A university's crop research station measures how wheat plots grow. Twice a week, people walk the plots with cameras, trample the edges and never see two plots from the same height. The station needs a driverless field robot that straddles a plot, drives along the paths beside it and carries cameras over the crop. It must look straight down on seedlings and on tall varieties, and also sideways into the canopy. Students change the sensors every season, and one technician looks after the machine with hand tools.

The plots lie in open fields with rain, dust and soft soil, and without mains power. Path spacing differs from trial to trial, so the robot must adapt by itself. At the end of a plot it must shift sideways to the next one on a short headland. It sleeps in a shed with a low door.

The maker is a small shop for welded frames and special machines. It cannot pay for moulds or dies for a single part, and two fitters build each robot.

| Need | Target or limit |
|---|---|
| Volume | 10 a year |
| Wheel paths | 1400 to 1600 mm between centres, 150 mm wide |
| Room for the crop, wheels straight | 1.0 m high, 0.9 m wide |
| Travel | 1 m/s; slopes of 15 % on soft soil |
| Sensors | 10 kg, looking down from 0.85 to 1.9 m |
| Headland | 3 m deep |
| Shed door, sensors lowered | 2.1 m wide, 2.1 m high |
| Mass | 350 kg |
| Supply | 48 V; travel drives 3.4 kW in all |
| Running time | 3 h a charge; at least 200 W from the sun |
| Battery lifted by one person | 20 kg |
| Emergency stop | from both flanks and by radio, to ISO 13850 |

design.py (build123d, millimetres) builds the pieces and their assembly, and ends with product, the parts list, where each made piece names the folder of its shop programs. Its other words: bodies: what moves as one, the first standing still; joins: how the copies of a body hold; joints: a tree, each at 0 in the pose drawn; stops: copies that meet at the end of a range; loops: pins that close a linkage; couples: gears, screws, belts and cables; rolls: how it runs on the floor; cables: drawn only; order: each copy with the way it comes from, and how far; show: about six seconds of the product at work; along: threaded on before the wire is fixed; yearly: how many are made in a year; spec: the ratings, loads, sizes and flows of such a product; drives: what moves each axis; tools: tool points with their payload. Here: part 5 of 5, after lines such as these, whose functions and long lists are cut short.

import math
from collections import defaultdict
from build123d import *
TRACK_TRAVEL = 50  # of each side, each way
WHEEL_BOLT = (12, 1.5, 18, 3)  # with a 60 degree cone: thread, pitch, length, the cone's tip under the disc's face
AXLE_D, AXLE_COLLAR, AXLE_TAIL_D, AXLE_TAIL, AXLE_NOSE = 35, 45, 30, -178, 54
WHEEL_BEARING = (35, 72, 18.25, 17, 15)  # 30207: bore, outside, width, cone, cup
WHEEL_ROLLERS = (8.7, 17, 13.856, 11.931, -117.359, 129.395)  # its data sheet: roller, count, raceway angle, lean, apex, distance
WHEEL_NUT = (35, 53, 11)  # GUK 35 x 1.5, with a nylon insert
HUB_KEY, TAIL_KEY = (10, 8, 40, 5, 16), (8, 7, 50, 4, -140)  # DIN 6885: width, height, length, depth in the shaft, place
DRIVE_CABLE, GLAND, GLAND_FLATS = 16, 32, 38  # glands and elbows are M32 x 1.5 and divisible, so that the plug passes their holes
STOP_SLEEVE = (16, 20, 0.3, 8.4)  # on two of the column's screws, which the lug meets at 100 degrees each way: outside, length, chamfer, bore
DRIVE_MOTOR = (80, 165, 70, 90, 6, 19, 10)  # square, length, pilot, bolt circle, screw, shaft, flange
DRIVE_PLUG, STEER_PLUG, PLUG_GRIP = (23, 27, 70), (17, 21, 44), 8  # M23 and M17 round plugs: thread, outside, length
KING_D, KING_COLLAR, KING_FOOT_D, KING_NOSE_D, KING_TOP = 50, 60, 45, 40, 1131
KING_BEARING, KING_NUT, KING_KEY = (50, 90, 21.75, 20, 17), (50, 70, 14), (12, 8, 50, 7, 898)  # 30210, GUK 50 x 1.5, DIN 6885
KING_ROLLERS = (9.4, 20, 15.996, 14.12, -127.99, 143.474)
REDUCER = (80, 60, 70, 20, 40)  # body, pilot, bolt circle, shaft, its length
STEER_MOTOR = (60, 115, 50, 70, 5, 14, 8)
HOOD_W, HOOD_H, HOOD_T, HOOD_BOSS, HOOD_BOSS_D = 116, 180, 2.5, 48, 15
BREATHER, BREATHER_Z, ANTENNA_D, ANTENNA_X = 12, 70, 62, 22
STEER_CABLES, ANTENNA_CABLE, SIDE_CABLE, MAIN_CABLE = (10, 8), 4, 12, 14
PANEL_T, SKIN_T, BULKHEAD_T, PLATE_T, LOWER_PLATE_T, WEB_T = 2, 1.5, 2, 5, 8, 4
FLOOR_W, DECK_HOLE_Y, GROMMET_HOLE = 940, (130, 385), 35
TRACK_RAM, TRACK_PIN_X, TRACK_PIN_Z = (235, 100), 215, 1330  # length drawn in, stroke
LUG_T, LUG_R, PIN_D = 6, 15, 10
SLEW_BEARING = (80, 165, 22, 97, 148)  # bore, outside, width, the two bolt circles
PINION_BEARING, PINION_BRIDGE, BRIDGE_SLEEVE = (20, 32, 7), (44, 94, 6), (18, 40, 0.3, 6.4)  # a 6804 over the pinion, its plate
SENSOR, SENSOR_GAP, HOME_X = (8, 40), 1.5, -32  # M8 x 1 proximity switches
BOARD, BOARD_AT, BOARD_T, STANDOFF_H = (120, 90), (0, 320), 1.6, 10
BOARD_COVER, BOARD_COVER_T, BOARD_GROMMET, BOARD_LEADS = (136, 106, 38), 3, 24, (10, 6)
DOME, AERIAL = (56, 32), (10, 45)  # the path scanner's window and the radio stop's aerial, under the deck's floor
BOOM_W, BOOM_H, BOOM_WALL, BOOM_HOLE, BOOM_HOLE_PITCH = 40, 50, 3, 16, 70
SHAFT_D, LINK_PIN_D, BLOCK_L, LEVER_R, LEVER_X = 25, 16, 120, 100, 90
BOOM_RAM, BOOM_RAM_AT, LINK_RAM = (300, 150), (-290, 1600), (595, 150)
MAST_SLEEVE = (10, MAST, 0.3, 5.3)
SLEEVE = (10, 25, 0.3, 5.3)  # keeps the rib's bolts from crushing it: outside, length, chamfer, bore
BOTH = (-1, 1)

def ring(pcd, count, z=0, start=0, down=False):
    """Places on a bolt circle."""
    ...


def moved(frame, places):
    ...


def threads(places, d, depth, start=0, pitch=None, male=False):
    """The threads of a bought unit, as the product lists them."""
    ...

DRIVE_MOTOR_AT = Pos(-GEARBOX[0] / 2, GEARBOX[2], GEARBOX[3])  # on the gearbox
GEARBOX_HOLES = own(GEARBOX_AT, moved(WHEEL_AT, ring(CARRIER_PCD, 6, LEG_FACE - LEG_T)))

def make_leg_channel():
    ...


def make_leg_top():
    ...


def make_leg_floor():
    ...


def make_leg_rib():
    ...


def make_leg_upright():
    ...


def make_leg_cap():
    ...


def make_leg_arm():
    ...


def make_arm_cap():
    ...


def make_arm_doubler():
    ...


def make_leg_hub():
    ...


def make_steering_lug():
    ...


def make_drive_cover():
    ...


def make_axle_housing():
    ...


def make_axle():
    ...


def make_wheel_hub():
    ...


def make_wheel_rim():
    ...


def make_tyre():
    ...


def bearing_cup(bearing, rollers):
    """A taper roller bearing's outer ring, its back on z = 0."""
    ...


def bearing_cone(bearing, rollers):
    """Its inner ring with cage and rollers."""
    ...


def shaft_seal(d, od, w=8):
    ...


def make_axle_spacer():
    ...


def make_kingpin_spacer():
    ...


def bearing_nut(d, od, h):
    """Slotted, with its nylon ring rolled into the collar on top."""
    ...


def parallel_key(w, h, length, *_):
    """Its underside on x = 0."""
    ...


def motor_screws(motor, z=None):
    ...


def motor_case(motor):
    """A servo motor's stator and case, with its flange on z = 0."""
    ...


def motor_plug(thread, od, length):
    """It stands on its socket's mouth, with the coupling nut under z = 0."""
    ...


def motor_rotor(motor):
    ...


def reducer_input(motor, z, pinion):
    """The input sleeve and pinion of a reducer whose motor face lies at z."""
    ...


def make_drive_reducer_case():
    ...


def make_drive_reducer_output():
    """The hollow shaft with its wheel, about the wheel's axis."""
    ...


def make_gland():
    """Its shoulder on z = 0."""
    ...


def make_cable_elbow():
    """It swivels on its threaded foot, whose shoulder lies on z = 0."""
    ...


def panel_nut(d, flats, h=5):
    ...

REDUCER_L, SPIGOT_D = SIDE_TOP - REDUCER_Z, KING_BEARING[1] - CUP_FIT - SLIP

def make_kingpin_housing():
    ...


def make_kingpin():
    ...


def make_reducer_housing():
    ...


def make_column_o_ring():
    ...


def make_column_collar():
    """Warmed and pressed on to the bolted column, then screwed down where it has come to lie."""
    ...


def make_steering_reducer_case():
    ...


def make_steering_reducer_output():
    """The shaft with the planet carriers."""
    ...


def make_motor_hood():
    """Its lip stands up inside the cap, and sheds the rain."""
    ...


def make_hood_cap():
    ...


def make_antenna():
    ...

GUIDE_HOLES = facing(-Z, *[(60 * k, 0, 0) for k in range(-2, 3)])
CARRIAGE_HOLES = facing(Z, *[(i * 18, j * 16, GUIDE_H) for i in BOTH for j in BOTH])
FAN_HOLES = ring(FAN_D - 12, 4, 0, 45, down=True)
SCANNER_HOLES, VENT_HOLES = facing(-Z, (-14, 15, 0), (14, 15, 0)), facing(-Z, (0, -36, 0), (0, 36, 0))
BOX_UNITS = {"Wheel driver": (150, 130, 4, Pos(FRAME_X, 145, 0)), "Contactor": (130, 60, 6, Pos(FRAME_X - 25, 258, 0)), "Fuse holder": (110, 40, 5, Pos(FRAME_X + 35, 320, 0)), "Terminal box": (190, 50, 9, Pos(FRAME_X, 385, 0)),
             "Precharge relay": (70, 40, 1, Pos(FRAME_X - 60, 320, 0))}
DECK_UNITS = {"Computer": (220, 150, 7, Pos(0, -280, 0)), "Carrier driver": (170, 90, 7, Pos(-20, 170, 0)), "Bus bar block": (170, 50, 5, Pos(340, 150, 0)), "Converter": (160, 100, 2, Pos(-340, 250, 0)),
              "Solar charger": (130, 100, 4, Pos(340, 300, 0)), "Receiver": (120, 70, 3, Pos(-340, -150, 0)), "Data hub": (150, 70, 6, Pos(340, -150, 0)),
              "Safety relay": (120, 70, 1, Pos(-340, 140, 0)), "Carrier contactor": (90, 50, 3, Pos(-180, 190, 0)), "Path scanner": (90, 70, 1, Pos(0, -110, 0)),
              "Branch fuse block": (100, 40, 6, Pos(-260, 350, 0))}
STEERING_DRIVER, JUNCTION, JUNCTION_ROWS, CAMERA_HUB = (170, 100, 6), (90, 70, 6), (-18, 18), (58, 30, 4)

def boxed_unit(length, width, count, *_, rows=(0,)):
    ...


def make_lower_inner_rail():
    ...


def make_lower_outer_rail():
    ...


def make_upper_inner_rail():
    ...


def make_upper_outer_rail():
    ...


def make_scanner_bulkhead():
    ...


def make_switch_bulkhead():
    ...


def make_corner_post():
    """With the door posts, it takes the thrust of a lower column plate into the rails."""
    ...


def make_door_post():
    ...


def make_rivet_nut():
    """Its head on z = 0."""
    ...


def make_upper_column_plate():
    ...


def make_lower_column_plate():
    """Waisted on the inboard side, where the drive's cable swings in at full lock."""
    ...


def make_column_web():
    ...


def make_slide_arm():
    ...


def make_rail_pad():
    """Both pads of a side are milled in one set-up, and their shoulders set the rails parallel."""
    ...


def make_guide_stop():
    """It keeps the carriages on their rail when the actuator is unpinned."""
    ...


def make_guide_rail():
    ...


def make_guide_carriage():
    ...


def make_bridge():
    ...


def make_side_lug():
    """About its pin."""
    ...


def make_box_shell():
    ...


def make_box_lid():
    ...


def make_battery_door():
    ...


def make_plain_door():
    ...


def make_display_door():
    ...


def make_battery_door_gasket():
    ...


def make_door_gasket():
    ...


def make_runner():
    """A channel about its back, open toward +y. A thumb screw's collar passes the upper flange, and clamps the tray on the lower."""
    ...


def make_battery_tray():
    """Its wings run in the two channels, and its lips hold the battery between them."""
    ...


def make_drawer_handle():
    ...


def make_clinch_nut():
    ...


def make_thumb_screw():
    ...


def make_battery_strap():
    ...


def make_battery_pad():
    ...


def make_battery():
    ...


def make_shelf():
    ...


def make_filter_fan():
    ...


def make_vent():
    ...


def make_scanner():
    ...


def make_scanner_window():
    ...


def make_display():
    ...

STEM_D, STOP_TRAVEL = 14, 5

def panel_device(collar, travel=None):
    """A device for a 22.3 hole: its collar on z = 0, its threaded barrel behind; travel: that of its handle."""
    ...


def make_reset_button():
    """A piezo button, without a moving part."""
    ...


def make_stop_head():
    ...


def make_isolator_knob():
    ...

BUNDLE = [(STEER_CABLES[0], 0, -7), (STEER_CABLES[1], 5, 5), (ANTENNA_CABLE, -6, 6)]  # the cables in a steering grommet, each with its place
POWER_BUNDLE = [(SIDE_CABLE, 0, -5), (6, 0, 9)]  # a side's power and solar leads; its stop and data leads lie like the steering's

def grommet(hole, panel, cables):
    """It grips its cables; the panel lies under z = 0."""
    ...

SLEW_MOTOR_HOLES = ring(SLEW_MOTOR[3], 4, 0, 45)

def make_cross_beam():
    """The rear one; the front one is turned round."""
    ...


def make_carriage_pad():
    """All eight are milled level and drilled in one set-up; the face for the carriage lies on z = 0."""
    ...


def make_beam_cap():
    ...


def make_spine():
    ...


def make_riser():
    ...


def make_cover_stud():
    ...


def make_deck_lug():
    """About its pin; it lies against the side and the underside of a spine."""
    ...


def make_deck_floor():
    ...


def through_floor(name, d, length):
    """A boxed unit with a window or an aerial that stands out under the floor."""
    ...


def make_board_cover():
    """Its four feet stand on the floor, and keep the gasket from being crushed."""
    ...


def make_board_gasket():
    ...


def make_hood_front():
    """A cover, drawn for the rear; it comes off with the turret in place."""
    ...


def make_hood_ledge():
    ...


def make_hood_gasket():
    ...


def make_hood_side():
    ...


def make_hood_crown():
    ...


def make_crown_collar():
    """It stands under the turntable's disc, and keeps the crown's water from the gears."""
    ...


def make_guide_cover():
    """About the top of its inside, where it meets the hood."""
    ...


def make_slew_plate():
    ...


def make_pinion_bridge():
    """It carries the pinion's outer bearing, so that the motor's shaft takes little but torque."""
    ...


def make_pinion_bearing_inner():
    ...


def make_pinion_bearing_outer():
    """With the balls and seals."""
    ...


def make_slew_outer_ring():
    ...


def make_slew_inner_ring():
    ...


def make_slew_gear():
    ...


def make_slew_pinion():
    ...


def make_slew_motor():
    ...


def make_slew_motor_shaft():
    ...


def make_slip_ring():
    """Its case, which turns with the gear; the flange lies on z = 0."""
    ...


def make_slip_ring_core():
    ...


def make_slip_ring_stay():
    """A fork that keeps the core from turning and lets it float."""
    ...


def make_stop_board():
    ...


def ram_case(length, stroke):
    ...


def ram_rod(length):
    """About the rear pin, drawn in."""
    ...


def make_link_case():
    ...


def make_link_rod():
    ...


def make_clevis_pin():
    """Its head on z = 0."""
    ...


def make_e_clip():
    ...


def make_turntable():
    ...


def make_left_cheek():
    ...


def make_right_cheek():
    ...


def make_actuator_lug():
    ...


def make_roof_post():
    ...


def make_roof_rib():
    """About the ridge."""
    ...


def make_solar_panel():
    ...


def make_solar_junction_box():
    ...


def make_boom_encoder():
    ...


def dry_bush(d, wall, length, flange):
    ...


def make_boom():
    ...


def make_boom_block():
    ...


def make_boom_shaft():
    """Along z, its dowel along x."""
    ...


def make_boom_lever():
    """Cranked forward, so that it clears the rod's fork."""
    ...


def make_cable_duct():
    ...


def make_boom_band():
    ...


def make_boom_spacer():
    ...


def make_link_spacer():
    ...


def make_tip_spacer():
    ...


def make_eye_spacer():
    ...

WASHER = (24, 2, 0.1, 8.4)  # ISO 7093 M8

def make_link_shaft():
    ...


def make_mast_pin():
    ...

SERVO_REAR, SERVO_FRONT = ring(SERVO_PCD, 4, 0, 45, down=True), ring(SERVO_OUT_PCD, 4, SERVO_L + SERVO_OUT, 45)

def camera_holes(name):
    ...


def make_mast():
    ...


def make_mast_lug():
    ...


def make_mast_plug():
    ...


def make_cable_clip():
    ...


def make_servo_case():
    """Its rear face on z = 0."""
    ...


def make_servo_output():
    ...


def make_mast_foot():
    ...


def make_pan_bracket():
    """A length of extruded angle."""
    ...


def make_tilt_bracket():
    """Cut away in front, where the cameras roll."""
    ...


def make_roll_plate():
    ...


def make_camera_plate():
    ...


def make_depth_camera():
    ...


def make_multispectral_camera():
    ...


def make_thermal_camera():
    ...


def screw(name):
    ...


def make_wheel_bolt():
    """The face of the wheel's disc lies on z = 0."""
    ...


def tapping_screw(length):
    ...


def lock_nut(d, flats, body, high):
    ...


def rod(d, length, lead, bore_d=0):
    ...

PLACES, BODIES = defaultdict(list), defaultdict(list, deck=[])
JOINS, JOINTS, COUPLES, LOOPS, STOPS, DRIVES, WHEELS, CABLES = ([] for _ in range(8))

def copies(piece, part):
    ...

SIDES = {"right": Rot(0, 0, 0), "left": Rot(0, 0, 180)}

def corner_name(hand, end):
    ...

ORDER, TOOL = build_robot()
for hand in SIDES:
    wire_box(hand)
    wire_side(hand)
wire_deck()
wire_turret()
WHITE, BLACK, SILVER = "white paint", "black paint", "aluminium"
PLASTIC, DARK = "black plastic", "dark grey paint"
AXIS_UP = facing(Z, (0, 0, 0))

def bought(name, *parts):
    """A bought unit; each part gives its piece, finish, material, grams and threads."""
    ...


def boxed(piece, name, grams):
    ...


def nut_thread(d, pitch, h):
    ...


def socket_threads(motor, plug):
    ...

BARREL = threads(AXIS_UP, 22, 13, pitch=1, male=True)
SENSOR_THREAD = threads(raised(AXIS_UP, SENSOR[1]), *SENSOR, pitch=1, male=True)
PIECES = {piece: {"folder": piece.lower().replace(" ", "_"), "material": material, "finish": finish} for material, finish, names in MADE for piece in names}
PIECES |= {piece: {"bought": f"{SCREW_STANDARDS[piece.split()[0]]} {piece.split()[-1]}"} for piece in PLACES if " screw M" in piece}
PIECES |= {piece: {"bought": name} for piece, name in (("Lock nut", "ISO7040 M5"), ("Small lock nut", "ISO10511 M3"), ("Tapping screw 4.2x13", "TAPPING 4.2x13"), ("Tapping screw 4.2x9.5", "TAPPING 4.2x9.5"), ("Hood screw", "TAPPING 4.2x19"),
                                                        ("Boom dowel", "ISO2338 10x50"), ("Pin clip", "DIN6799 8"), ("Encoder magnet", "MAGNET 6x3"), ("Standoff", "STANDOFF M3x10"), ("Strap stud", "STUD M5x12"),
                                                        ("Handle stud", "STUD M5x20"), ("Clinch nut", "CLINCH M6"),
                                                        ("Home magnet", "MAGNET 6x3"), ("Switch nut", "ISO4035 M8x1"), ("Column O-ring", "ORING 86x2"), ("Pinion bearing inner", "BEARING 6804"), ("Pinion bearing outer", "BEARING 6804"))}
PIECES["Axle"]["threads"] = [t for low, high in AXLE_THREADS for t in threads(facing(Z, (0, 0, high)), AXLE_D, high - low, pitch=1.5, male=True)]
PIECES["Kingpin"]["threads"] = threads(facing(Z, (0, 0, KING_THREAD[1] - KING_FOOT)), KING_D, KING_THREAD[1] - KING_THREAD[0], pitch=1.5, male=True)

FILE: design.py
for entry in (
    bought("lug tyre 4.50-19 on a steel disc wheel 5 x 114.3 with 60 degree cone seats", ("Tyre", "black rubber", "rubber", 7200), ("Wheel rim", BLACK, "steel", 5300)),
    bought("wheel bolt M12 x 1.5 x 18, 60 degree cone seat, 10.9", ("Wheel bolt", "zinc steel", "steel", 52, threads(AXIS_UP, WHEEL_BOLT[0], WHEEL_BOLT[2], WHEEL_BOLT[3], WHEEL_BOLT[1], male=True))),
    bought("taper roller bearing 30207, 35 x 72 x 18.25", ("Wheel bearing cup", "steel", "steel", 106), ("Wheel bearing cone", "steel", "steel", 214)),
    bought("taper roller bearing 30210, 50 x 90 x 21.75", ("Kingpin bearing cup", "steel", "steel", 178), ("Kingpin bearing cone", "steel", "steel", 362)),
    bought("radial shaft seal 45 x 72 x 8 NBR", ("Axle seal", "black rubber", "rubber NBR", 32)),
    bought("radial shaft seal 60 x 90 x 8 NBR", ("Kingpin seal", "black rubber", "rubber NBR", 45)),
    bought("self-locking bearing nut GUK M35 x 1.5 with nylon insert, 53 x 11", ("Axle nut", "zinc steel", "steel", 76, nut_thread(AXLE_D, 1.5, WHEEL_NUT[2]))),
    bought("self-locking bearing nut GUK M50 x 1.5 with nylon insert, 70 x 14", ("Kingpin nut", "zinc steel", "steel", 165, nut_thread(KING_D, 1.5, KING_NUT[2]))),
    bought("parallel key DIN 6885 A 10 x 8 x 40", ("Hub key", "steel", "steel", 24)),
    bought("parallel key DIN 6885 A 8 x 7 x 50", ("Reducer key", "steel", "steel", 21)),
    bought("parallel key DIN 6885 A 12 x 8 x 50", ("Kingpin key", "steel", "steel", 36)),
    bought("hollow-shaft hypoid reducer 100:1, 200 N m, bore 30", ("Wheel reducer", DARK, "aluminium", 3300, threads(GEARBOX_HOLES, 8, 16), threads(moved(DRIVE_MOTOR_AT, motor_screws(DRIVE_MOTOR, 0)), 6, 12)),
           ("Wheel reducer output", "steel", "steel", 1150), ("Wheel reducer input", "steel", "steel", 300)),
    bought("servo motor 48 V 500 W 3000 rpm, 80 square, with spring brake and encoder", ("Wheel motor", BLACK, "aluminium", 2200, socket_threads(DRIVE_MOTOR, DRIVE_PLUG)), ("Wheel rotor", "steel", "steel", 700)),
    bought("planetary reducer 80:1, 110 N m, 80 round", ("Steering reducer", DARK, "aluminium", 1500, threads(ring(REDUCER[2], 4, 0, 45, down=True), 6, 12), threads(motor_screws(STEER_MOTOR, REDUCER_L), 5, 12)),
           ("Steering reducer output", "steel", "steel", 1000), ("Steering reducer input", "steel", "steel", 140)),
    bought("servo motor 48 V 350 W 3000 rpm, 60 square, with absolute encoder", ("Steering motor", BLACK, "aluminium", 1000, socket_threads(STEER_MOTOR, STEER_PLUG)), ("Steering rotor", "steel", "steel", 300)),
    bought("M23 hybrid plug, 30 A, IP67", ("Wheel motor plug", "zinc steel", "zinc", 90, threads(AXIS_UP, DRIVE_PLUG[0], PLUG_GRIP, pitch=1))),
    bought("M17 round plug, 20 A, IP67", ("Steering motor plug", "zinc steel", "zinc", 40, threads(AXIS_UP, STEER_PLUG[0], PLUG_GRIP, pitch=1))),
    bought("divisible cable gland M32 x 1.5, cable 16 mm, nylon, IP67", ("Cable gland", PLASTIC, "PA6", 30, threads(AXIS_UP, GLAND, 9, pitch=1.5, male=True))),
    bought("divisible swivel elbow gland M32 x 1.5, 45 degrees, cable 16 mm, nylon, IP67", ("Cable elbow", PLASTIC, "PA6", 45, threads(AXIS_UP, GLAND, 9, pitch=1.5, male=True))),
    bought("gland lock nut M32 x 1.5", ("Gland nut", PLASTIC, "PA6", 5, nut_thread(GLAND, 1.5, 6))),
    bought("panel nut M22 x 1", ("Panel nut", PLASTIC, "PA6", 2, nut_thread(22, 1, 5))),
    bought("push-pull emergency stop button 22 mm, latching, 2 NC, 24 V", ("Stop button", "yellow plastic", "PA6", 45, BARREL), ("Stop button head", "red plastic", "PA6", 15)),
    bought("piezo push button 22 mm, 24 V, IP68", ("Reset button", SILVER, "aluminium", 25, BARREL)),
    bought("rotary battery isolator switch 48 V 100 A with detents, 22 mm", ("Isolator", PLASTIC, "PA6", 110, BARREL), ("Isolator knob", "red plastic", "PA6", 15)),
    bought("charging socket 58 V 20 A, 22 mm, with cap", ("Charging socket", PLASTIC, "PA6", 40, BARREL)),
    bought("split grommet for a 35 hole and cables of 12 and 6", ("Grommet", "black rubber", "rubber EPDM", 7)),
    bought("split grommet for a 35 hole and cables of 10 and 8", ("Twin grommet", "black rubber", "rubber EPDM", 7)),
    bought("split grommet for a 35 hole and cables of 10, 8 and 4", ("Triple grommet", "black rubber", "rubber EPDM", 7)),
    bought("split grommet for a 14 hole and a 10 cable", ("Power grommet", "black rubber", "rubber EPDM", 1)),
    bought("split grommet for a 12 hole and an 8 cable", ("Encoder grommet", "black rubber", "rubber EPDM", 1)),
    bought("split grommet for a 24 hole and a 10 cable", ("Large board grommet", "black rubber", "rubber EPDM", 4)),
    bought("split grommet for a 24 hole and a 6 cable", ("Small board grommet", "black rubber", "rubber EPDM", 4)),
    bought("membrane vent plug for a 12 hole", ("Hood breather", "black rubber", "rubber EPDM", 1)),
    bought("blind rivet nut M4, flat head, sheet 0.5-3, steel", ("Rivet nut", "zinc steel", "zinc steel", 1.38, threads(AXIS_UP, 4, 4.5, 5.5))),
    bought("large or penny washer ISO7093 M8, 24 x 2, zinc steel", ("Pin washer", "zinc steel", "zinc steel", 6.2)),
    bought("profile rail guide size 20, 320 long, corrosion-protected, with two carriages with wipers", ("Guide rail", "steel", "steel", 700, threads(GUIDE_HOLES, 6, 10)), ("Guide carriage", "steel", "steel", 300, threads(CARRIAGE_HOLES, 5, 6))),
    bought("lithium iron phosphate battery 48 V 40 Ah with protection board and thermistors", ("Battery", "#28406c plastic", "ABS", 17000)),
    bought("bow handle, 136 between its holes, glass-filled nylon", ("Drawer handle", PLASTIC, "PA6-GF30", 55)),
    bought("knurled thumb screw M5 x 8, with collar, head 20 x 11.5", ("Thumb screw", "stainless steel", "stainless steel 303", 15.2, threads(AXIS_UP, 5, 8, male=True))),
    bought("filter fan 24 V 3 W", ("Filter fan", PLASTIC, "PA6", 190, threads(FAN_HOLES, 4, 9))),
    bought("louvred vent with filter mat", ("Vent", PLASTIC, "ABS", 30, threads(VENT_HOLES, 4, 9))),
    bought("laser scanner 24 V 4 W, 270 degrees", ("Scanner", "yellow plastic", "PC", 230, threads(SCANNER_HOLES, 4, 9)), ("Scanner window", PLASTIC, "PC", 50)),
    bought("touch display 7 inch, 24 V 6 W", ("Display", PLASTIC, "PC", 600)),
    bought("satellite antenna, adhesive base", ("Antenna", "white plastic", "ASA", 110)),
    boxed("Wheel driver", "two-channel servo driver 48 V, 40 A peak a channel, with brake outputs", 750),
    boxed("Steering driver", "two-channel servo driver 48 V, 25 A peak a channel", 600),
    boxed("Carrier driver", "five-channel motor driver 24 V, 10 A a channel, with a brake output and a switched outlet", 450),
    boxed("Contactor", "two contactors in series, 48 V 100 A, coils 24 V, with mirror contacts and two outlets fused 25 A", 600),
    boxed("Precharge relay", "timed precharge relay 60 V 10 A, 0.5 s, coil 24 V, with force-guided contacts and a 10 ohm 25 W resistor", 120),
    boxed("Carrier contactor", "two contactors in series, 24 V 30 A, coils 24 V, with mirror contacts", 220),
    boxed("Safety relay", "two-channel safety relay 24 V with force-guided contacts, monitored reset, contactor feedback and radio stop receiver", 320),
    boxed("Data hub", "Ethernet switch and CAN hub, 24 V 5 W, with five ports", 280),
    boxed("Camera hub", "camera hub 24 V with a 5 V 3 A converter, two USB ports to Ethernet and one 24 V Ethernet port", 90),
    boxed("Path scanner", "3D laser scanner 24 V 8 W, 360 x 90 degrees, 30 m", 300),
    boxed("Fuse holder", "fuse block 58 V with a 50 A main fuse, a 20 A charge fuse and a 10 A solar fuse", 150),
    boxed("Terminal box", "terminal box 24 V 10 A with CAN tee, Ethernet switch and nine sockets", 300),
    boxed("Junction box", "junction box 60 V 15 A with twelve sockets", 200),
    boxed("Bus bar block", "fused bus bar block 48 V 100 A, with a separate rail for each side and two ideal diodes", 400),
    boxed("Converter", "converter 48 V to 24 V 600 W", 800),
    boxed("Branch fuse block", "blade fuse block 32 V with five ways, fused 20, 5, 5, 2 and 1 A", 90),
    boxed("Solar charger", "boost solar charger 48 V 300 W, with an enable input and two outlets behind diodes", 450),
    boxed("Computer", "fanless computer 24 V 60 W with CAN and Ethernet", 1500),
    boxed("Receiver", "satellite receiver with inertial unit and radio, 24 V 5 W", 300),
    bought("linear actuator 24 V 2500 N, stroke 100, self-locking, with Hall encoder and end switches", ("Track actuator", BLACK, "aluminium", 1100), ("Track rod", "stainless steel", "steel", 300)),
    bought("linear actuator 24 V 2500 N, stroke 150, self-locking, with Hall encoder and end switches", ("Boom actuator", BLACK, "aluminium", 1200), ("Boom rod", "stainless steel", "steel", 380)),
    bought("in-line linear actuator 24 V 3500 N, stroke 150, self-locking, with Hall encoder and end switches", ("Link actuator", SILVER, "aluminium", 1200), ("Link rod", "stainless steel", "steel", 380)),
    bought("clevis pin 10 x 26 with groove", ("Clevis pin", "zinc steel", "steel", 20)),
    bought("crossed roller bearing 80 x 165 x 22, sealed", ("Slew outer ring", "steel", "steel", 1479), ("Slew inner ring", "steel", "steel", 1121, threads(ring(SLEW_BEARING[3], 10, SLEW_BEARING[2], 18), 5, SLEW_BEARING[2]))),
    bought("planetary gear motor 24 V 20 rpm 15 N m with spring brake and multi-turn absolute encoder, 56 round", ("Slew motor", DARK, "steel", 1900, threads(SLEW_MOTOR_HOLES, 5, 10)), ("Slew motor shaft", "steel", "steel", 50)),
    bought("slip ring 44 round, 8 x 10 A 60 V, 12 x 2 A and Ethernet, IP65", ("Slip ring", BLACK, "aluminium", 180), ("Slip ring core", BLACK, "aluminium", 110)),
    bought("sealed servo actuator 24 V 24 N m, 100:1, with brake and absolute encoder", ("Head servo", BLACK, "aluminium", 560, threads(SERVO_REAR, 4, 9)), ("Head servo output", SILVER, "aluminium", 90, threads(SERVO_FRONT, 4, 9))),
    bought("magnetic absolute encoder 24 V, CAN", ("Boom encoder", PLASTIC, "aluminium", 70)),
    bought("Hall proximity switch M8 x 1, 24 V, IP67", ("Home switch", "stainless steel", "steel", 12, SENSOR_THREAD)),
    bought("inductive proximity switch M8 x 1, 24 V, 4 mm on all metals, normally closed, IP67", ("Limit switch", "stainless steel", "steel", 12, SENSOR_THREAD)),
    bought("flanged composite dry bush 25 x 28 x 11.5", ("Boom bush", "steel", "steel", 15)),
    bought("flanged composite dry bush 16 x 18 x 12", ("Tip bush", "steel", "steel", 6)),
    bought("glass-fibre backed solar panel 18 V 65 W, 480 x 820", ("Solar panel", "white plastic", "FR4", 1800)),
    bought("solar junction box with bypass diode", ("Solar junction box", PLASTIC, "PC", 60)),
    bought("distance sleeve 10 x 25 for M5", ("Rib sleeve", "zinc steel", "steel", 11)),
    bought("distance sleeve 10 x 50 for M5", ("Mast stop", "zinc steel", "steel", 22)),
    bought("distance sleeve 16 x 20 for M8", ("Stop sleeve", "zinc steel", "steel", 23)),
    bought("distance sleeve 18 x 40 for M6, aluminium", ("Bridge sleeve", SILVER, "aluminium", 24)),
    bought("ribbed plug for 50 x 50 tube", ("Mast plug", PLASTIC, "LDPE", 12)),
    bought("P-clip for 8 mm cable", ("Cable clip", PLASTIC, "PA6", 2)),
    bought("depth camera, 5 V 3 W", ("Depth camera", DARK, "aluminium", 75, threads(camera_holes("Depth camera"), 4, 8))),
    bought("six-band multispectral camera, 24 V 8 W", ("Multispectral camera", SILVER, "aluminium", 400, threads(camera_holes("Multispectral camera"), 4, 8))),
    bought("thermal camera, 5 V 2 W", ("Thermal camera", BLACK, "aluminium", 170, threads(camera_holes("Thermal camera"), 4, 8))),
):
    PIECES |= entry

if __name__ == "__main__":
    assembly = Compound(children=[
        *copies("Cross beam", make_cross_beam()),  # Cross beam
        *copies("Spine", make_spine()),  # Spine
        *copies("Riser", make_riser()),  # Riser
        *copies("Cover stud", make_cover_stud()),  # Cover stud
        *copies("Deck lug", make_deck_lug()),  # Deck lug
        *copies("Beam cap", make_beam_cap()),  # Beam cap
        *copies("Carriage pad", make_carriage_pad()),  # Carriage pad
        *copies("Rivet nut", make_rivet_nut()),  # Rivet nut
        *copies("Deck floor", make_deck_floor()),  # Deck floor
        *copies("Standoff", rod(4.2, STANDOFF_H, 0.1, 3)),  # Standoff
        *copies("Computer", boxed_unit(*DECK_UNITS["Computer"])),  # Computer
        *copies("Carrier driver", boxed_unit(*DECK_UNITS["Carrier driver"])),  # Carrier driver
        *copies("Bus bar block", boxed_unit(*DECK_UNITS["Bus bar block"])),  # Bus bar block
        *copies("Converter", boxed_unit(*DECK_UNITS["Converter"])),  # Converter
        *copies("Branch fuse block", boxed_unit(*DECK_UNITS["Branch fuse block"])),  # Branch fuse block
        *copies("Solar charger", boxed_unit(*DECK_UNITS["Solar charger"])),  # Solar charger
        *copies("Receiver", boxed_unit(*DECK_UNITS["Receiver"])),  # Receiver
        *copies("Data hub", boxed_unit(*DECK_UNITS["Data hub"])),  # Data hub
        *copies("Carrier contactor", boxed_unit(*DECK_UNITS["Carrier contactor"])),  # Carrier contactor
        *copies("Safety relay", through_floor("Safety relay", *AERIAL)),  # Safety relay
        *copies("Path scanner", through_floor("Path scanner", *DOME)),  # Path scanner
        *copies("Steering driver", boxed_unit(*STEERING_DRIVER)),  # Steering driver
        *copies("Stop board", make_stop_board()),  # Stop board
        *copies("Board gasket", make_board_gasket()),  # Board gasket
        *copies("Board cover", make_board_cover()),  # Board cover
        *copies("Large board grommet", grommet(BOARD_GROMMET, BOARD_COVER_T, [(BOARD_LEADS[0], 0, 0)])),  # Large board grommet
        *copies("Small board grommet", grommet(BOARD_GROMMET, BOARD_COVER_T, [(BOARD_LEADS[1], 0, 0)])),  # Small board grommet
        *copies("Slew plate", make_slew_plate()),  # Slew plate
        *copies("Slew outer ring", make_slew_outer_ring()),  # Slew outer ring
        *copies("Slew inner ring", make_slew_inner_ring()),  # Slew inner ring
        *copies("Slew motor", make_slew_motor()),  # Slew motor
        *copies("Slew motor shaft", make_slew_motor_shaft()),  # Slew motor shaft
        *copies("Slew pinion", make_slew_pinion()),  # Slew pinion
        *copies("Slew gear", make_slew_gear()),  # Slew gear
        *copies("Home magnet", rod(6, 3, 0.2)),  # Home magnet
        *copies("Pinion bearing inner", make_pinion_bearing_inner()),  # Pinion bearing inner
        *copies("Pinion bearing outer", make_pinion_bearing_outer()),  # Pinion bearing outer
        *copies("Bridge sleeve", rod(*BRIDGE_SLEEVE)),  # Bridge sleeve
        *copies("Pinion bridge", make_pinion_bridge()),  # Pinion bridge
        *copies("Slip ring", make_slip_ring()),  # Slip ring
        *copies("Slip ring core", make_slip_ring_core()),  # Slip ring core
        *copies("Slip ring stay", make_slip_ring_stay()),  # Slip ring stay
        *copies("Home switch", rod(*SENSOR, 0.5)),  # Home switch
        *copies("Switch nut", panel_nut(SENSOR[0], 13, 4)),  # Switch nut
        *copies("Scanner bulkhead", make_scanner_bulkhead()),  # Scanner bulkhead
        *copies("Lower inner rail", make_lower_inner_rail()),  # Lower inner rail
        *copies("Upper inner rail", make_upper_inner_rail()),  # Upper inner rail
        *copies("Lower outer rail", make_lower_outer_rail()),  # Lower outer rail
        *copies("Upper outer rail", make_upper_outer_rail()),  # Upper outer rail
        *copies("Switch bulkhead", make_switch_bulkhead()),  # Switch bulkhead
        *copies("Door post", make_door_post()),  # Door post
        *copies("Corner post", make_corner_post()),  # Corner post
        *copies("Bridge", make_bridge()),  # Bridge
        *copies("Side lug", make_side_lug()),  # Side lug
        *copies("Upper column plate", make_upper_column_plate()),  # Upper column plate
        *copies("Lower column plate", make_lower_column_plate()),  # Lower column plate
        *copies("Column web", make_column_web()),  # Column web
        *copies("Slide arm", make_slide_arm()),  # Slide arm
        *copies("Rail pad", make_rail_pad()),  # Rail pad
        *copies("Runner", make_runner()),  # Runner
        *copies("Guide rail", make_guide_rail()),  # Guide rail
        *copies("Guide carriage", make_guide_carriage()),  # Guide carriage
        *copies("Guide stop", make_guide_stop()),  # Guide stop
        *copies("Cable gland", make_gland()),  # Cable gland
        *copies("Gland nut", panel_nut(GLAND, 41, 6)),  # Gland nut
        *copies("Vent", make_vent()),  # Vent
        *copies("Scanner", make_scanner()),  # Scanner
        *copies("Scanner window", make_scanner_window()),  # Scanner window
        *copies("Stop button", panel_device(40, STOP_TRAVEL)),  # Stop button
        *copies("Stop button head", make_stop_head()),  # Stop button head
        *copies("Reset button", make_reset_button()),  # Reset button
        *copies("Panel nut", panel_nut(22, 27)),  # Panel nut
        *copies("Isolator", panel_device(44, 0.1)),  # Isolator
        *copies("Isolator knob", make_isolator_knob()),  # Isolator knob
        *copies("Charging socket", panel_device(30)),  # Charging socket
        *copies("Box shell", make_box_shell()),  # Box shell
        *copies("Tapping screw 4.2x9.5", tapping_screw(9.5)),  # Tapping screw 4.2x9.5
        *copies("Filter fan", make_filter_fan()),  # Filter fan
        *copies("Battery tray", make_battery_tray()),  # Battery tray
        *copies("Strap stud", rod(5, 12, 0.1)),  # Strap stud
        *copies("Handle stud", rod(5, 20, 0.1)),  # Handle stud
        *copies("Clinch nut", make_clinch_nut()),  # Clinch nut
        *copies("Drawer handle", make_drawer_handle()),  # Drawer handle
        *copies("Thumb screw", make_thumb_screw()),  # Thumb screw
        *copies("Battery", make_battery()),  # Battery
        *copies("Battery strap", make_battery_strap()),  # Battery strap
        *copies("Battery pad", make_battery_pad()),  # Battery pad
        *copies("Tapping screw 4.2x13", tapping_screw(13)),  # Tapping screw 4.2x13
        *copies("Shelf", make_shelf()),  # Shelf
        *copies("Wheel driver", boxed_unit(*BOX_UNITS["Wheel driver"])),  # Wheel driver
        *copies("Contactor", boxed_unit(*BOX_UNITS["Contactor"])),  # Contactor
        *copies("Precharge relay", boxed_unit(*BOX_UNITS["Precharge relay"])),  # Precharge relay
        *copies("Fuse holder", boxed_unit(*BOX_UNITS["Fuse holder"])),  # Fuse holder
        *copies("Terminal box", boxed_unit(*BOX_UNITS["Terminal box"])),  # Terminal box
        *copies("Kingpin housing", make_kingpin_housing()),  # Kingpin housing
        *copies("Kingpin bearing cup", bearing_cup(KING_BEARING, KING_ROLLERS)),  # Kingpin bearing cup
        *copies("Kingpin bearing cone", bearing_cone(KING_BEARING, KING_ROLLERS)),  # Kingpin bearing cone
        *copies("Kingpin seal", shaft_seal(KING_COLLAR, KING_BEARING[1])),  # Kingpin seal
        *copies("Kingpin", make_kingpin()),  # Kingpin
        *copies("Kingpin nut", bearing_nut(*KING_NUT)),  # Kingpin nut
        *copies("Kingpin spacer", make_kingpin_spacer()),  # Kingpin spacer
        *copies("Kingpin key", parallel_key(*KING_KEY)),  # Kingpin key
        *copies("Reducer housing", make_reducer_housing()),  # Reducer housing
        *copies("Column O-ring", make_column_o_ring()),  # Column O-ring
        *copies("Steering reducer", make_steering_reducer_case()),  # Steering reducer
        *copies("Steering reducer output", make_steering_reducer_output()),  # Steering reducer output
        *copies("Steering reducer input", reducer_input(STEER_MOTOR, 0, (14, 80))),  # Steering reducer input
        *copies("Steering motor", motor_case(STEER_MOTOR)),  # Steering motor
        *copies("Steering rotor", motor_rotor(STEER_MOTOR)),  # Steering rotor
        *copies("Stop sleeve", rod(*STOP_SLEEVE)),  # Stop sleeve
        *copies("Column collar", make_column_collar()),  # Column collar
        *copies("Steering motor plug", motor_plug(*STEER_PLUG)),  # Steering motor plug
        *copies("Motor hood", make_motor_hood()),  # Motor hood
        *copies("Hood cap", make_hood_cap()),  # Hood cap
        *copies("Hood breather", grommet(BREATHER, HOOD_T, [])),  # Hood breather
        *copies("Power grommet", grommet(STEER_CABLES[0] + 4, HOOD_T, [(STEER_CABLES[0], 0, 0)])),  # Power grommet
        *copies("Encoder grommet", grommet(STEER_CABLES[1] + 4, HOOD_T, [(STEER_CABLES[1], 0, 0)])),  # Encoder grommet
        *copies("Hood screw", tapping_screw(19)),  # Hood screw
        *copies("Leg channel", make_leg_channel()),  # Leg channel
        *copies("Leg floor", make_leg_floor()),  # Leg floor
        *copies("Leg rib", make_leg_rib()),  # Leg rib
        *copies("Leg top", make_leg_top()),  # Leg top
        *copies("Leg upright", make_leg_upright()),  # Leg upright
        *copies("Leg cap", make_leg_cap()),  # Leg cap
        *copies("Leg arm", make_leg_arm()),  # Leg arm

        *copies("Arm doubler", make_arm_doubler()),  # Arm doubler
        *copies("Arm cap", make_arm_cap()),  # Arm cap
        *copies("Leg hub", make_leg_hub()),  # Leg hub
        *copies("Steering lug", make_steering_lug()),  # Steering lug
        *copies("Cable elbow", make_cable_elbow()),  # Cable elbow
        *copies("Axle housing", make_axle_housing()),  # Axle housing
        *copies("Wheel bearing cup", bearing_cup(WHEEL_BEARING, WHEEL_ROLLERS)),  # Wheel bearing cup
        *copies("Wheel bearing cone", bearing_cone(WHEEL_BEARING, WHEEL_ROLLERS)),  # Wheel bearing cone
        *copies("Axle seal", shaft_seal(AXLE_COLLAR, WHEEL_BEARING[1])),  # Axle seal
        *copies("Axle", make_axle()),  # Axle
        *copies("Axle nut", bearing_nut(*WHEEL_NUT)),  # Axle nut
        *copies("Axle spacer", make_axle_spacer()),  # Axle spacer
        *copies("Reducer key", parallel_key(*TAIL_KEY)),  # Reducer key
        *copies("Hub key", parallel_key(*HUB_KEY)),  # Hub key
        *copies("Wheel reducer", make_drive_reducer_case()),  # Wheel reducer
        *copies("Wheel reducer output", make_drive_reducer_output()),  # Wheel reducer output
        *copies("Wheel reducer input", reducer_input(DRIVE_MOTOR, 0, (18, 115))),  # Wheel reducer input
        *copies("Wheel motor", motor_case(DRIVE_MOTOR)),  # Wheel motor
        *copies("Wheel rotor", motor_rotor(DRIVE_MOTOR)),  # Wheel rotor
        *copies("Wheel motor plug", motor_plug(*DRIVE_PLUG)),  # Wheel motor plug
        *copies("Wheel hub", make_wheel_hub()),  # Wheel hub
        *copies("Drive cover", make_drive_cover()),  # Drive cover
        *copies("Wheel rim", make_wheel_rim()),  # Wheel rim
        *copies("Tyre", make_tyre()),  # Tyre
        *copies("Wheel bolt", make_wheel_bolt()),  # Wheel bolt
        *copies("Box lid", make_box_lid()),  # Box lid
        *copies("Grommet", grommet(GROMMET_HOLE, SKIN_T, POWER_BUNDLE)),  # Grommet
        *copies("Battery door gasket", make_battery_door_gasket()),  # Battery door gasket
        *copies("Door gasket", make_door_gasket()),  # Door gasket
        *copies("Battery door", make_battery_door()),  # Battery door
        *copies("Display door", make_display_door()),  # Display door
        *copies("Display", make_display()),  # Display
        *copies("Small lock nut", lock_nut(3, 5.5, 2.4, 4)),  # Small lock nut
        *copies("Track actuator", ram_case(*TRACK_RAM)),  # Track actuator
        *copies("Track rod", ram_rod(TRACK_RAM[0])),  # Track rod
        *copies("Clevis pin", make_clevis_pin()),  # Clevis pin
        *copies("Pin clip", make_e_clip()),  # Pin clip
        *copies("Antenna", make_antenna()),  # Antenna
        *copies("Plain door", make_plain_door()),  # Plain door
        *copies("Hood crown", make_hood_crown()),  # Hood crown
        *copies("Hood side", make_hood_side()),  # Hood side
        *copies("Hood ledge", make_hood_ledge()),  # Hood ledge
        *copies("Crown collar", make_crown_collar()),  # Crown collar
        *copies("Guide cover", make_guide_cover()),  # Guide cover
        *copies("Hood gasket", make_hood_gasket()),  # Hood gasket
        *copies("Twin grommet", grommet(GROMMET_HOLE, SKIN_T, BUNDLE[:2])),  # Twin grommet
        *copies("Triple grommet", grommet(GROMMET_HOLE, SKIN_T, BUNDLE)),  # Triple grommet
        *copies("Turntable", make_turntable()),  # Turntable
        *copies("Left cheek", make_left_cheek()),  # Left cheek
        *copies("Boom bush", dry_bush(SHAFT_D, 1.5, 11.5, 35)),  # Boom bush
        *copies("Right cheek", make_right_cheek()),  # Right cheek
        *copies("Junction box", boxed_unit(*JUNCTION, rows=JUNCTION_ROWS)),  # Junction box
        *copies("Actuator lug", make_actuator_lug()),  # Actuator lug
        *copies("Roof post", make_roof_post()),  # Roof post
        *copies("Hood front", make_hood_front()),  # Hood front
        *copies("Link actuator", make_link_case()),  # Link actuator
        *copies("Link rod", make_link_rod()),  # Link rod
        *copies("Link spacer", make_link_spacer()),  # Link spacer
        *copies("Link shaft", make_link_shaft()),  # Link shaft
        *copies("Pin washer", rod(*WASHER)),  # Pin washer
        *copies("Boom", make_boom()),  # Boom
        *copies("Boom block", make_boom_block()),  # Boom block
        *copies("Cable duct", make_cable_duct()),  # Cable duct
        *copies("Boom band", make_boom_band()),  # Boom band
        *copies("Tip bush", dry_bush(LINK_PIN_D, 1, 12, 24)),  # Tip bush
        *copies("Boom spacer", make_boom_spacer()),  # Boom spacer
        *copies("Boom shaft", make_boom_shaft()),  # Boom shaft
        *copies("Boom lever", make_boom_lever()),  # Boom lever
        *copies("Encoder magnet", rod(6, 3, 0.2)),  # Encoder magnet
        *copies("Boom dowel", rod(PIN_D, BOOM_H, 1)),  # Boom dowel
        *copies("Boom encoder", make_boom_encoder()),  # Boom encoder
        *copies("Boom actuator", ram_case(*BOOM_RAM)),  # Boom actuator
        *copies("Boom rod", ram_rod(BOOM_RAM[0])),  # Boom rod
        *copies("Mast", make_mast()),  # Mast
        *copies("Mast plug", make_mast_plug()),  # Mast plug
        *copies("Mast lug", make_mast_lug()),  # Mast lug
        *copies("Mast stop", rod(*MAST_SLEEVE)),  # Mast stop
        *copies("Limit switch", rod(*SENSOR, 0.5)),  # Limit switch
        *copies("Lock nut", lock_nut(5, 8, 4.7, 6.2)),  # Lock nut
        *copies("Cable clip", make_cable_clip()),  # Cable clip
        *copies("Head servo", make_servo_case()),  # Head servo
        *copies("Head servo output", make_servo_output()),  # Head servo output
        *copies("Camera plate", make_camera_plate()),  # Camera plate
        *copies("Camera hub", boxed_unit(*CAMERA_HUB)),  # Camera hub
        *copies("Depth camera", make_depth_camera()),  # Depth camera
        *copies("Multispectral camera", make_multispectral_camera()),  # Multispectral camera
        *copies("Thermal camera", make_thermal_camera()),  # Thermal camera
        *copies("Tilt bracket", make_tilt_bracket()),  # Tilt bracket
        *copies("Roll plate", make_roll_plate()),  # Roll plate
        *copies("Mast foot", make_mast_foot()),  # Mast foot
        *copies("Pan bracket", make_pan_bracket()),  # Pan bracket
        *copies("Tip spacer", make_tip_spacer()),  # Tip spacer
        *copies("Mast pin", make_mast_pin()),  # Mast pin
        *copies("Eye spacer", make_eye_spacer()),  # Eye spacer
        *copies("Roof rib", make_roof_rib()),  # Roof rib
        *copies("Rib sleeve", rod(*SLEEVE)),  # Rib sleeve
        *copies("Solar panel", make_solar_panel()),  # Solar panel
        *copies("Solar junction box", make_solar_junction_box()),  # Solar junction box
        *copies("Button screw M3x10", screw("Button screw M3x10")),  # Button screw M3x10
        *copies("Button screw M3x12", screw("Button screw M3x12")),  # Button screw M3x12
        *copies("Button screw M3x6", screw("Button screw M3x6")),  # Button screw M3x6
        *copies("Button screw M4x10", screw("Button screw M4x10")),  # Button screw M4x10
        *copies("Button screw M4x12", screw("Button screw M4x12")),  # Button screw M4x12
        *copies("Button screw M4x16", screw("Button screw M4x16")),  # Button screw M4x16
        *copies("Button screw M4x8", screw("Button screw M4x8")),  # Button screw M4x8
        *copies("Button screw M5x8", screw("Button screw M5x8")),  # Button screw M5x8
        *copies("Button screw M6x12", screw("Button screw M6x12")),  # Button screw M6x12
        *copies("Button screw M8x12", screw("Button screw M8x12")),  # Button screw M8x12
        *copies("Cap screw M12x35", screw("Cap screw M12x35")),  # Cap screw M12x35
        *copies("Cap screw M4x16", screw("Cap screw M4x16")),  # Cap screw M4x16
        *copies("Cap screw M4x20", screw("Cap screw M4x20")),  # Cap screw M4x20
        *copies("Cap screw M5x12", screw("Cap screw M5x12")),  # Cap screw M5x12
        *copies("Cap screw M5x16", screw("Cap screw M5x16")),  # Cap screw M5x16
        *copies("Cap screw M5x25", screw("Cap screw M5x25")),  # Cap screw M5x25
        *copies("Cap screw M5x40", screw("Cap screw M5x40")),  # Cap screw M5x40
        *copies("Cap screw M5x60", screw("Cap screw M5x60")),  # Cap screw M5x60
        *copies("Cap screw M5x70", screw("Cap screw M5x70")),  # Cap screw M5x70
        *copies("Cap screw M6x14", screw("Cap screw M6x14")),  # Cap screw M6x14
        *copies("Cap screw M6x16", screw("Cap screw M6x16")),  # Cap screw M6x16
        *copies("Cap screw M6x20", screw("Cap screw M6x20")),  # Cap screw M6x20
        *copies("Cap screw M6x25", screw("Cap screw M6x25")),  # Cap screw M6x25
        *copies("Cap screw M6x55", screw("Cap screw M6x55")),  # Cap screw M6x55
        *copies("Cap screw M8x25", screw("Cap screw M8x25")),  # Cap screw M8x25
        *copies("Cap screw M8x45", screw("Cap screw M8x45")),  # Cap screw M8x45
        *copies("Countersunk screw M4x12", screw("Countersunk screw M4x12")),  # Countersunk screw M4x12
        *copies("Countersunk screw M4x16", screw("Countersunk screw M4x16")),  # Countersunk screw M4x16
        *copies("Countersunk screw M5x20", screw("Countersunk screw M5x20")),  # Countersunk screw M5x20
        *copies("Countersunk screw M6x16", screw("Countersunk screw M6x16")),  # Countersunk screw M6x16
        *copies("Set screw M5x6", screw("Set screw M5x6")),  # Set screw M5x6
    ])

STEERING = [f"{corner_name(hand, end)} steering" for hand in SIDES for end in BOTH]
product = {
    "name": "Field phenotyping robot",
    "yearly": 10,
    "pieces": PIECES,
    "bodies": dict(BODIES),
    "joins": JOINS,  # every machine screw without a lock nut also gets medium threadlocker, which is not listed
    "joints": JOINTS,
    "stops": STOPS,
    "loops": LOOPS,
    "couples": COUPLES,
    "drives": DRIVES,
    "tools": [TOOL],
    "rolls": {"along": [0, -1, 0], "wheels": WHEELS},
    # 48 V, 2 x 40 Ah: each battery - fuse 50 A - isolator in the plus core - two contactors in series - its wheel driver (2 x 13 A, 28 A at peak). The charging socket has its own fuse of 20 A.
    #   A precharge relay lays 10 ohm across the second contactor for 0.5 s, then pulls that one in. It takes its 24 V from the same stop channel, and its break contact lies in the mirror loop.
    #   The 12 mm power lead reaches the deck's bus bar block with two pairs, each fused 25 A. The one behind the contactors feeds that side's steering driver alone (2 x 9 A, 18 A at peak).
    #   The one before them feeds the converter through an ideal diode: the packs are never joined, and an open isolator leaves its side's drives dead.
    #   The solar charger (4 panels, 36 V, 260 W) has a diode and a 6 mm lead to each pack, fused 10 A on the battery's side of the isolator. It runs only while the converter does.
    # 24 V, 25 A from the converter, through the branch fuse block: carrier contactor and carrier driver (fuse 20 A), computer (5 A), stop board (5 A), the solar charger's enable (1 A),
    #   and the data hub (2 A), which passes it on to the path scanner and over the slip ring's 2 A ways. The stop board feeds each terminal box by the 10 mm lead: fan, scanner, display.
    # 5 V, 3 A from the camera hub on the head: depth and thermal camera. The multispectral camera has its 24 V from that hub's third port.
    # Data: the computer has CAN to the steering drivers and the carrier driver, and CAN and Ethernet to the data hub. From there an 8 mm lead goes to each terminal box (CAN: wheel driver;
    #   Ethernet: scanner and display), one to the path scanner, and one, with 24 V, through the slip ring and the junction box to the boom encoder and the camera hub. Antennas: receiver.
    # Wheel motors, brakes and encoders: wheel driver, one 16 mm hybrid cable each. Steering motors: steering driver, 10 mm for power and 8 mm for the encoder.
    # Track, boom and link actuators (4 A each), slew motor (3 A) with its brake, and their encoders and end switches: carrier driver. Head servos (3 x 3 A): its switched outlet.
    #   The slew's home switch and the mast's limit switch end there too; the limit switch blocks "boom down" and "link out".
    # Stop: both buttons lie in series in both channels of the safety relay, which also hears the hand-held radio stop. Each channel holds one contactor of all three pairs, by its own core
    #   through the stop board, so a stop takes the supply from all 16 drives, and the spring brakes close. It stays latched until the reset button is pressed with all six mirror contacts closed.
    #   The computer stays on. The path scanner under the deck sees both wheel tracks and the strip between them, ahead and behind; the two on the boxes watch the flanks.
    "cables": CABLES,
    "order": ORDER,
    "show": [
        {"move": {"roll": 500, "right track": TRACK_TRAVEL, "left track": TRACK_TRAVEL}, "seconds": 1.2},
        {"move": {"boom": 120, "slew": -50, "pan": 45}, "seconds": 1.2},
        {"move": {"slew": 40, "mast": 70, "pan": -45, "tilt": 40, "bank": 20}, "seconds": 1.4},
        {"move": {"mast": 0, "slew": 0, "pan": 0, "tilt": 0, "bank": 0, **{name: 60 for name in STEERING}}, "seconds": 1.2},
        {"move": {"boom": 0, "right track": 0, "left track": 0, **{name: 0 for name in STEERING}}, "seconds": 1.2},
    ],
    # The deck sheds rain by its gaskets, collar and guide covers, and breathes through the slots beside its floor; all that is electric in it has a sealed case.
    "spec": {"grams": 350000, "volts": 48, "watts": 3400},
}
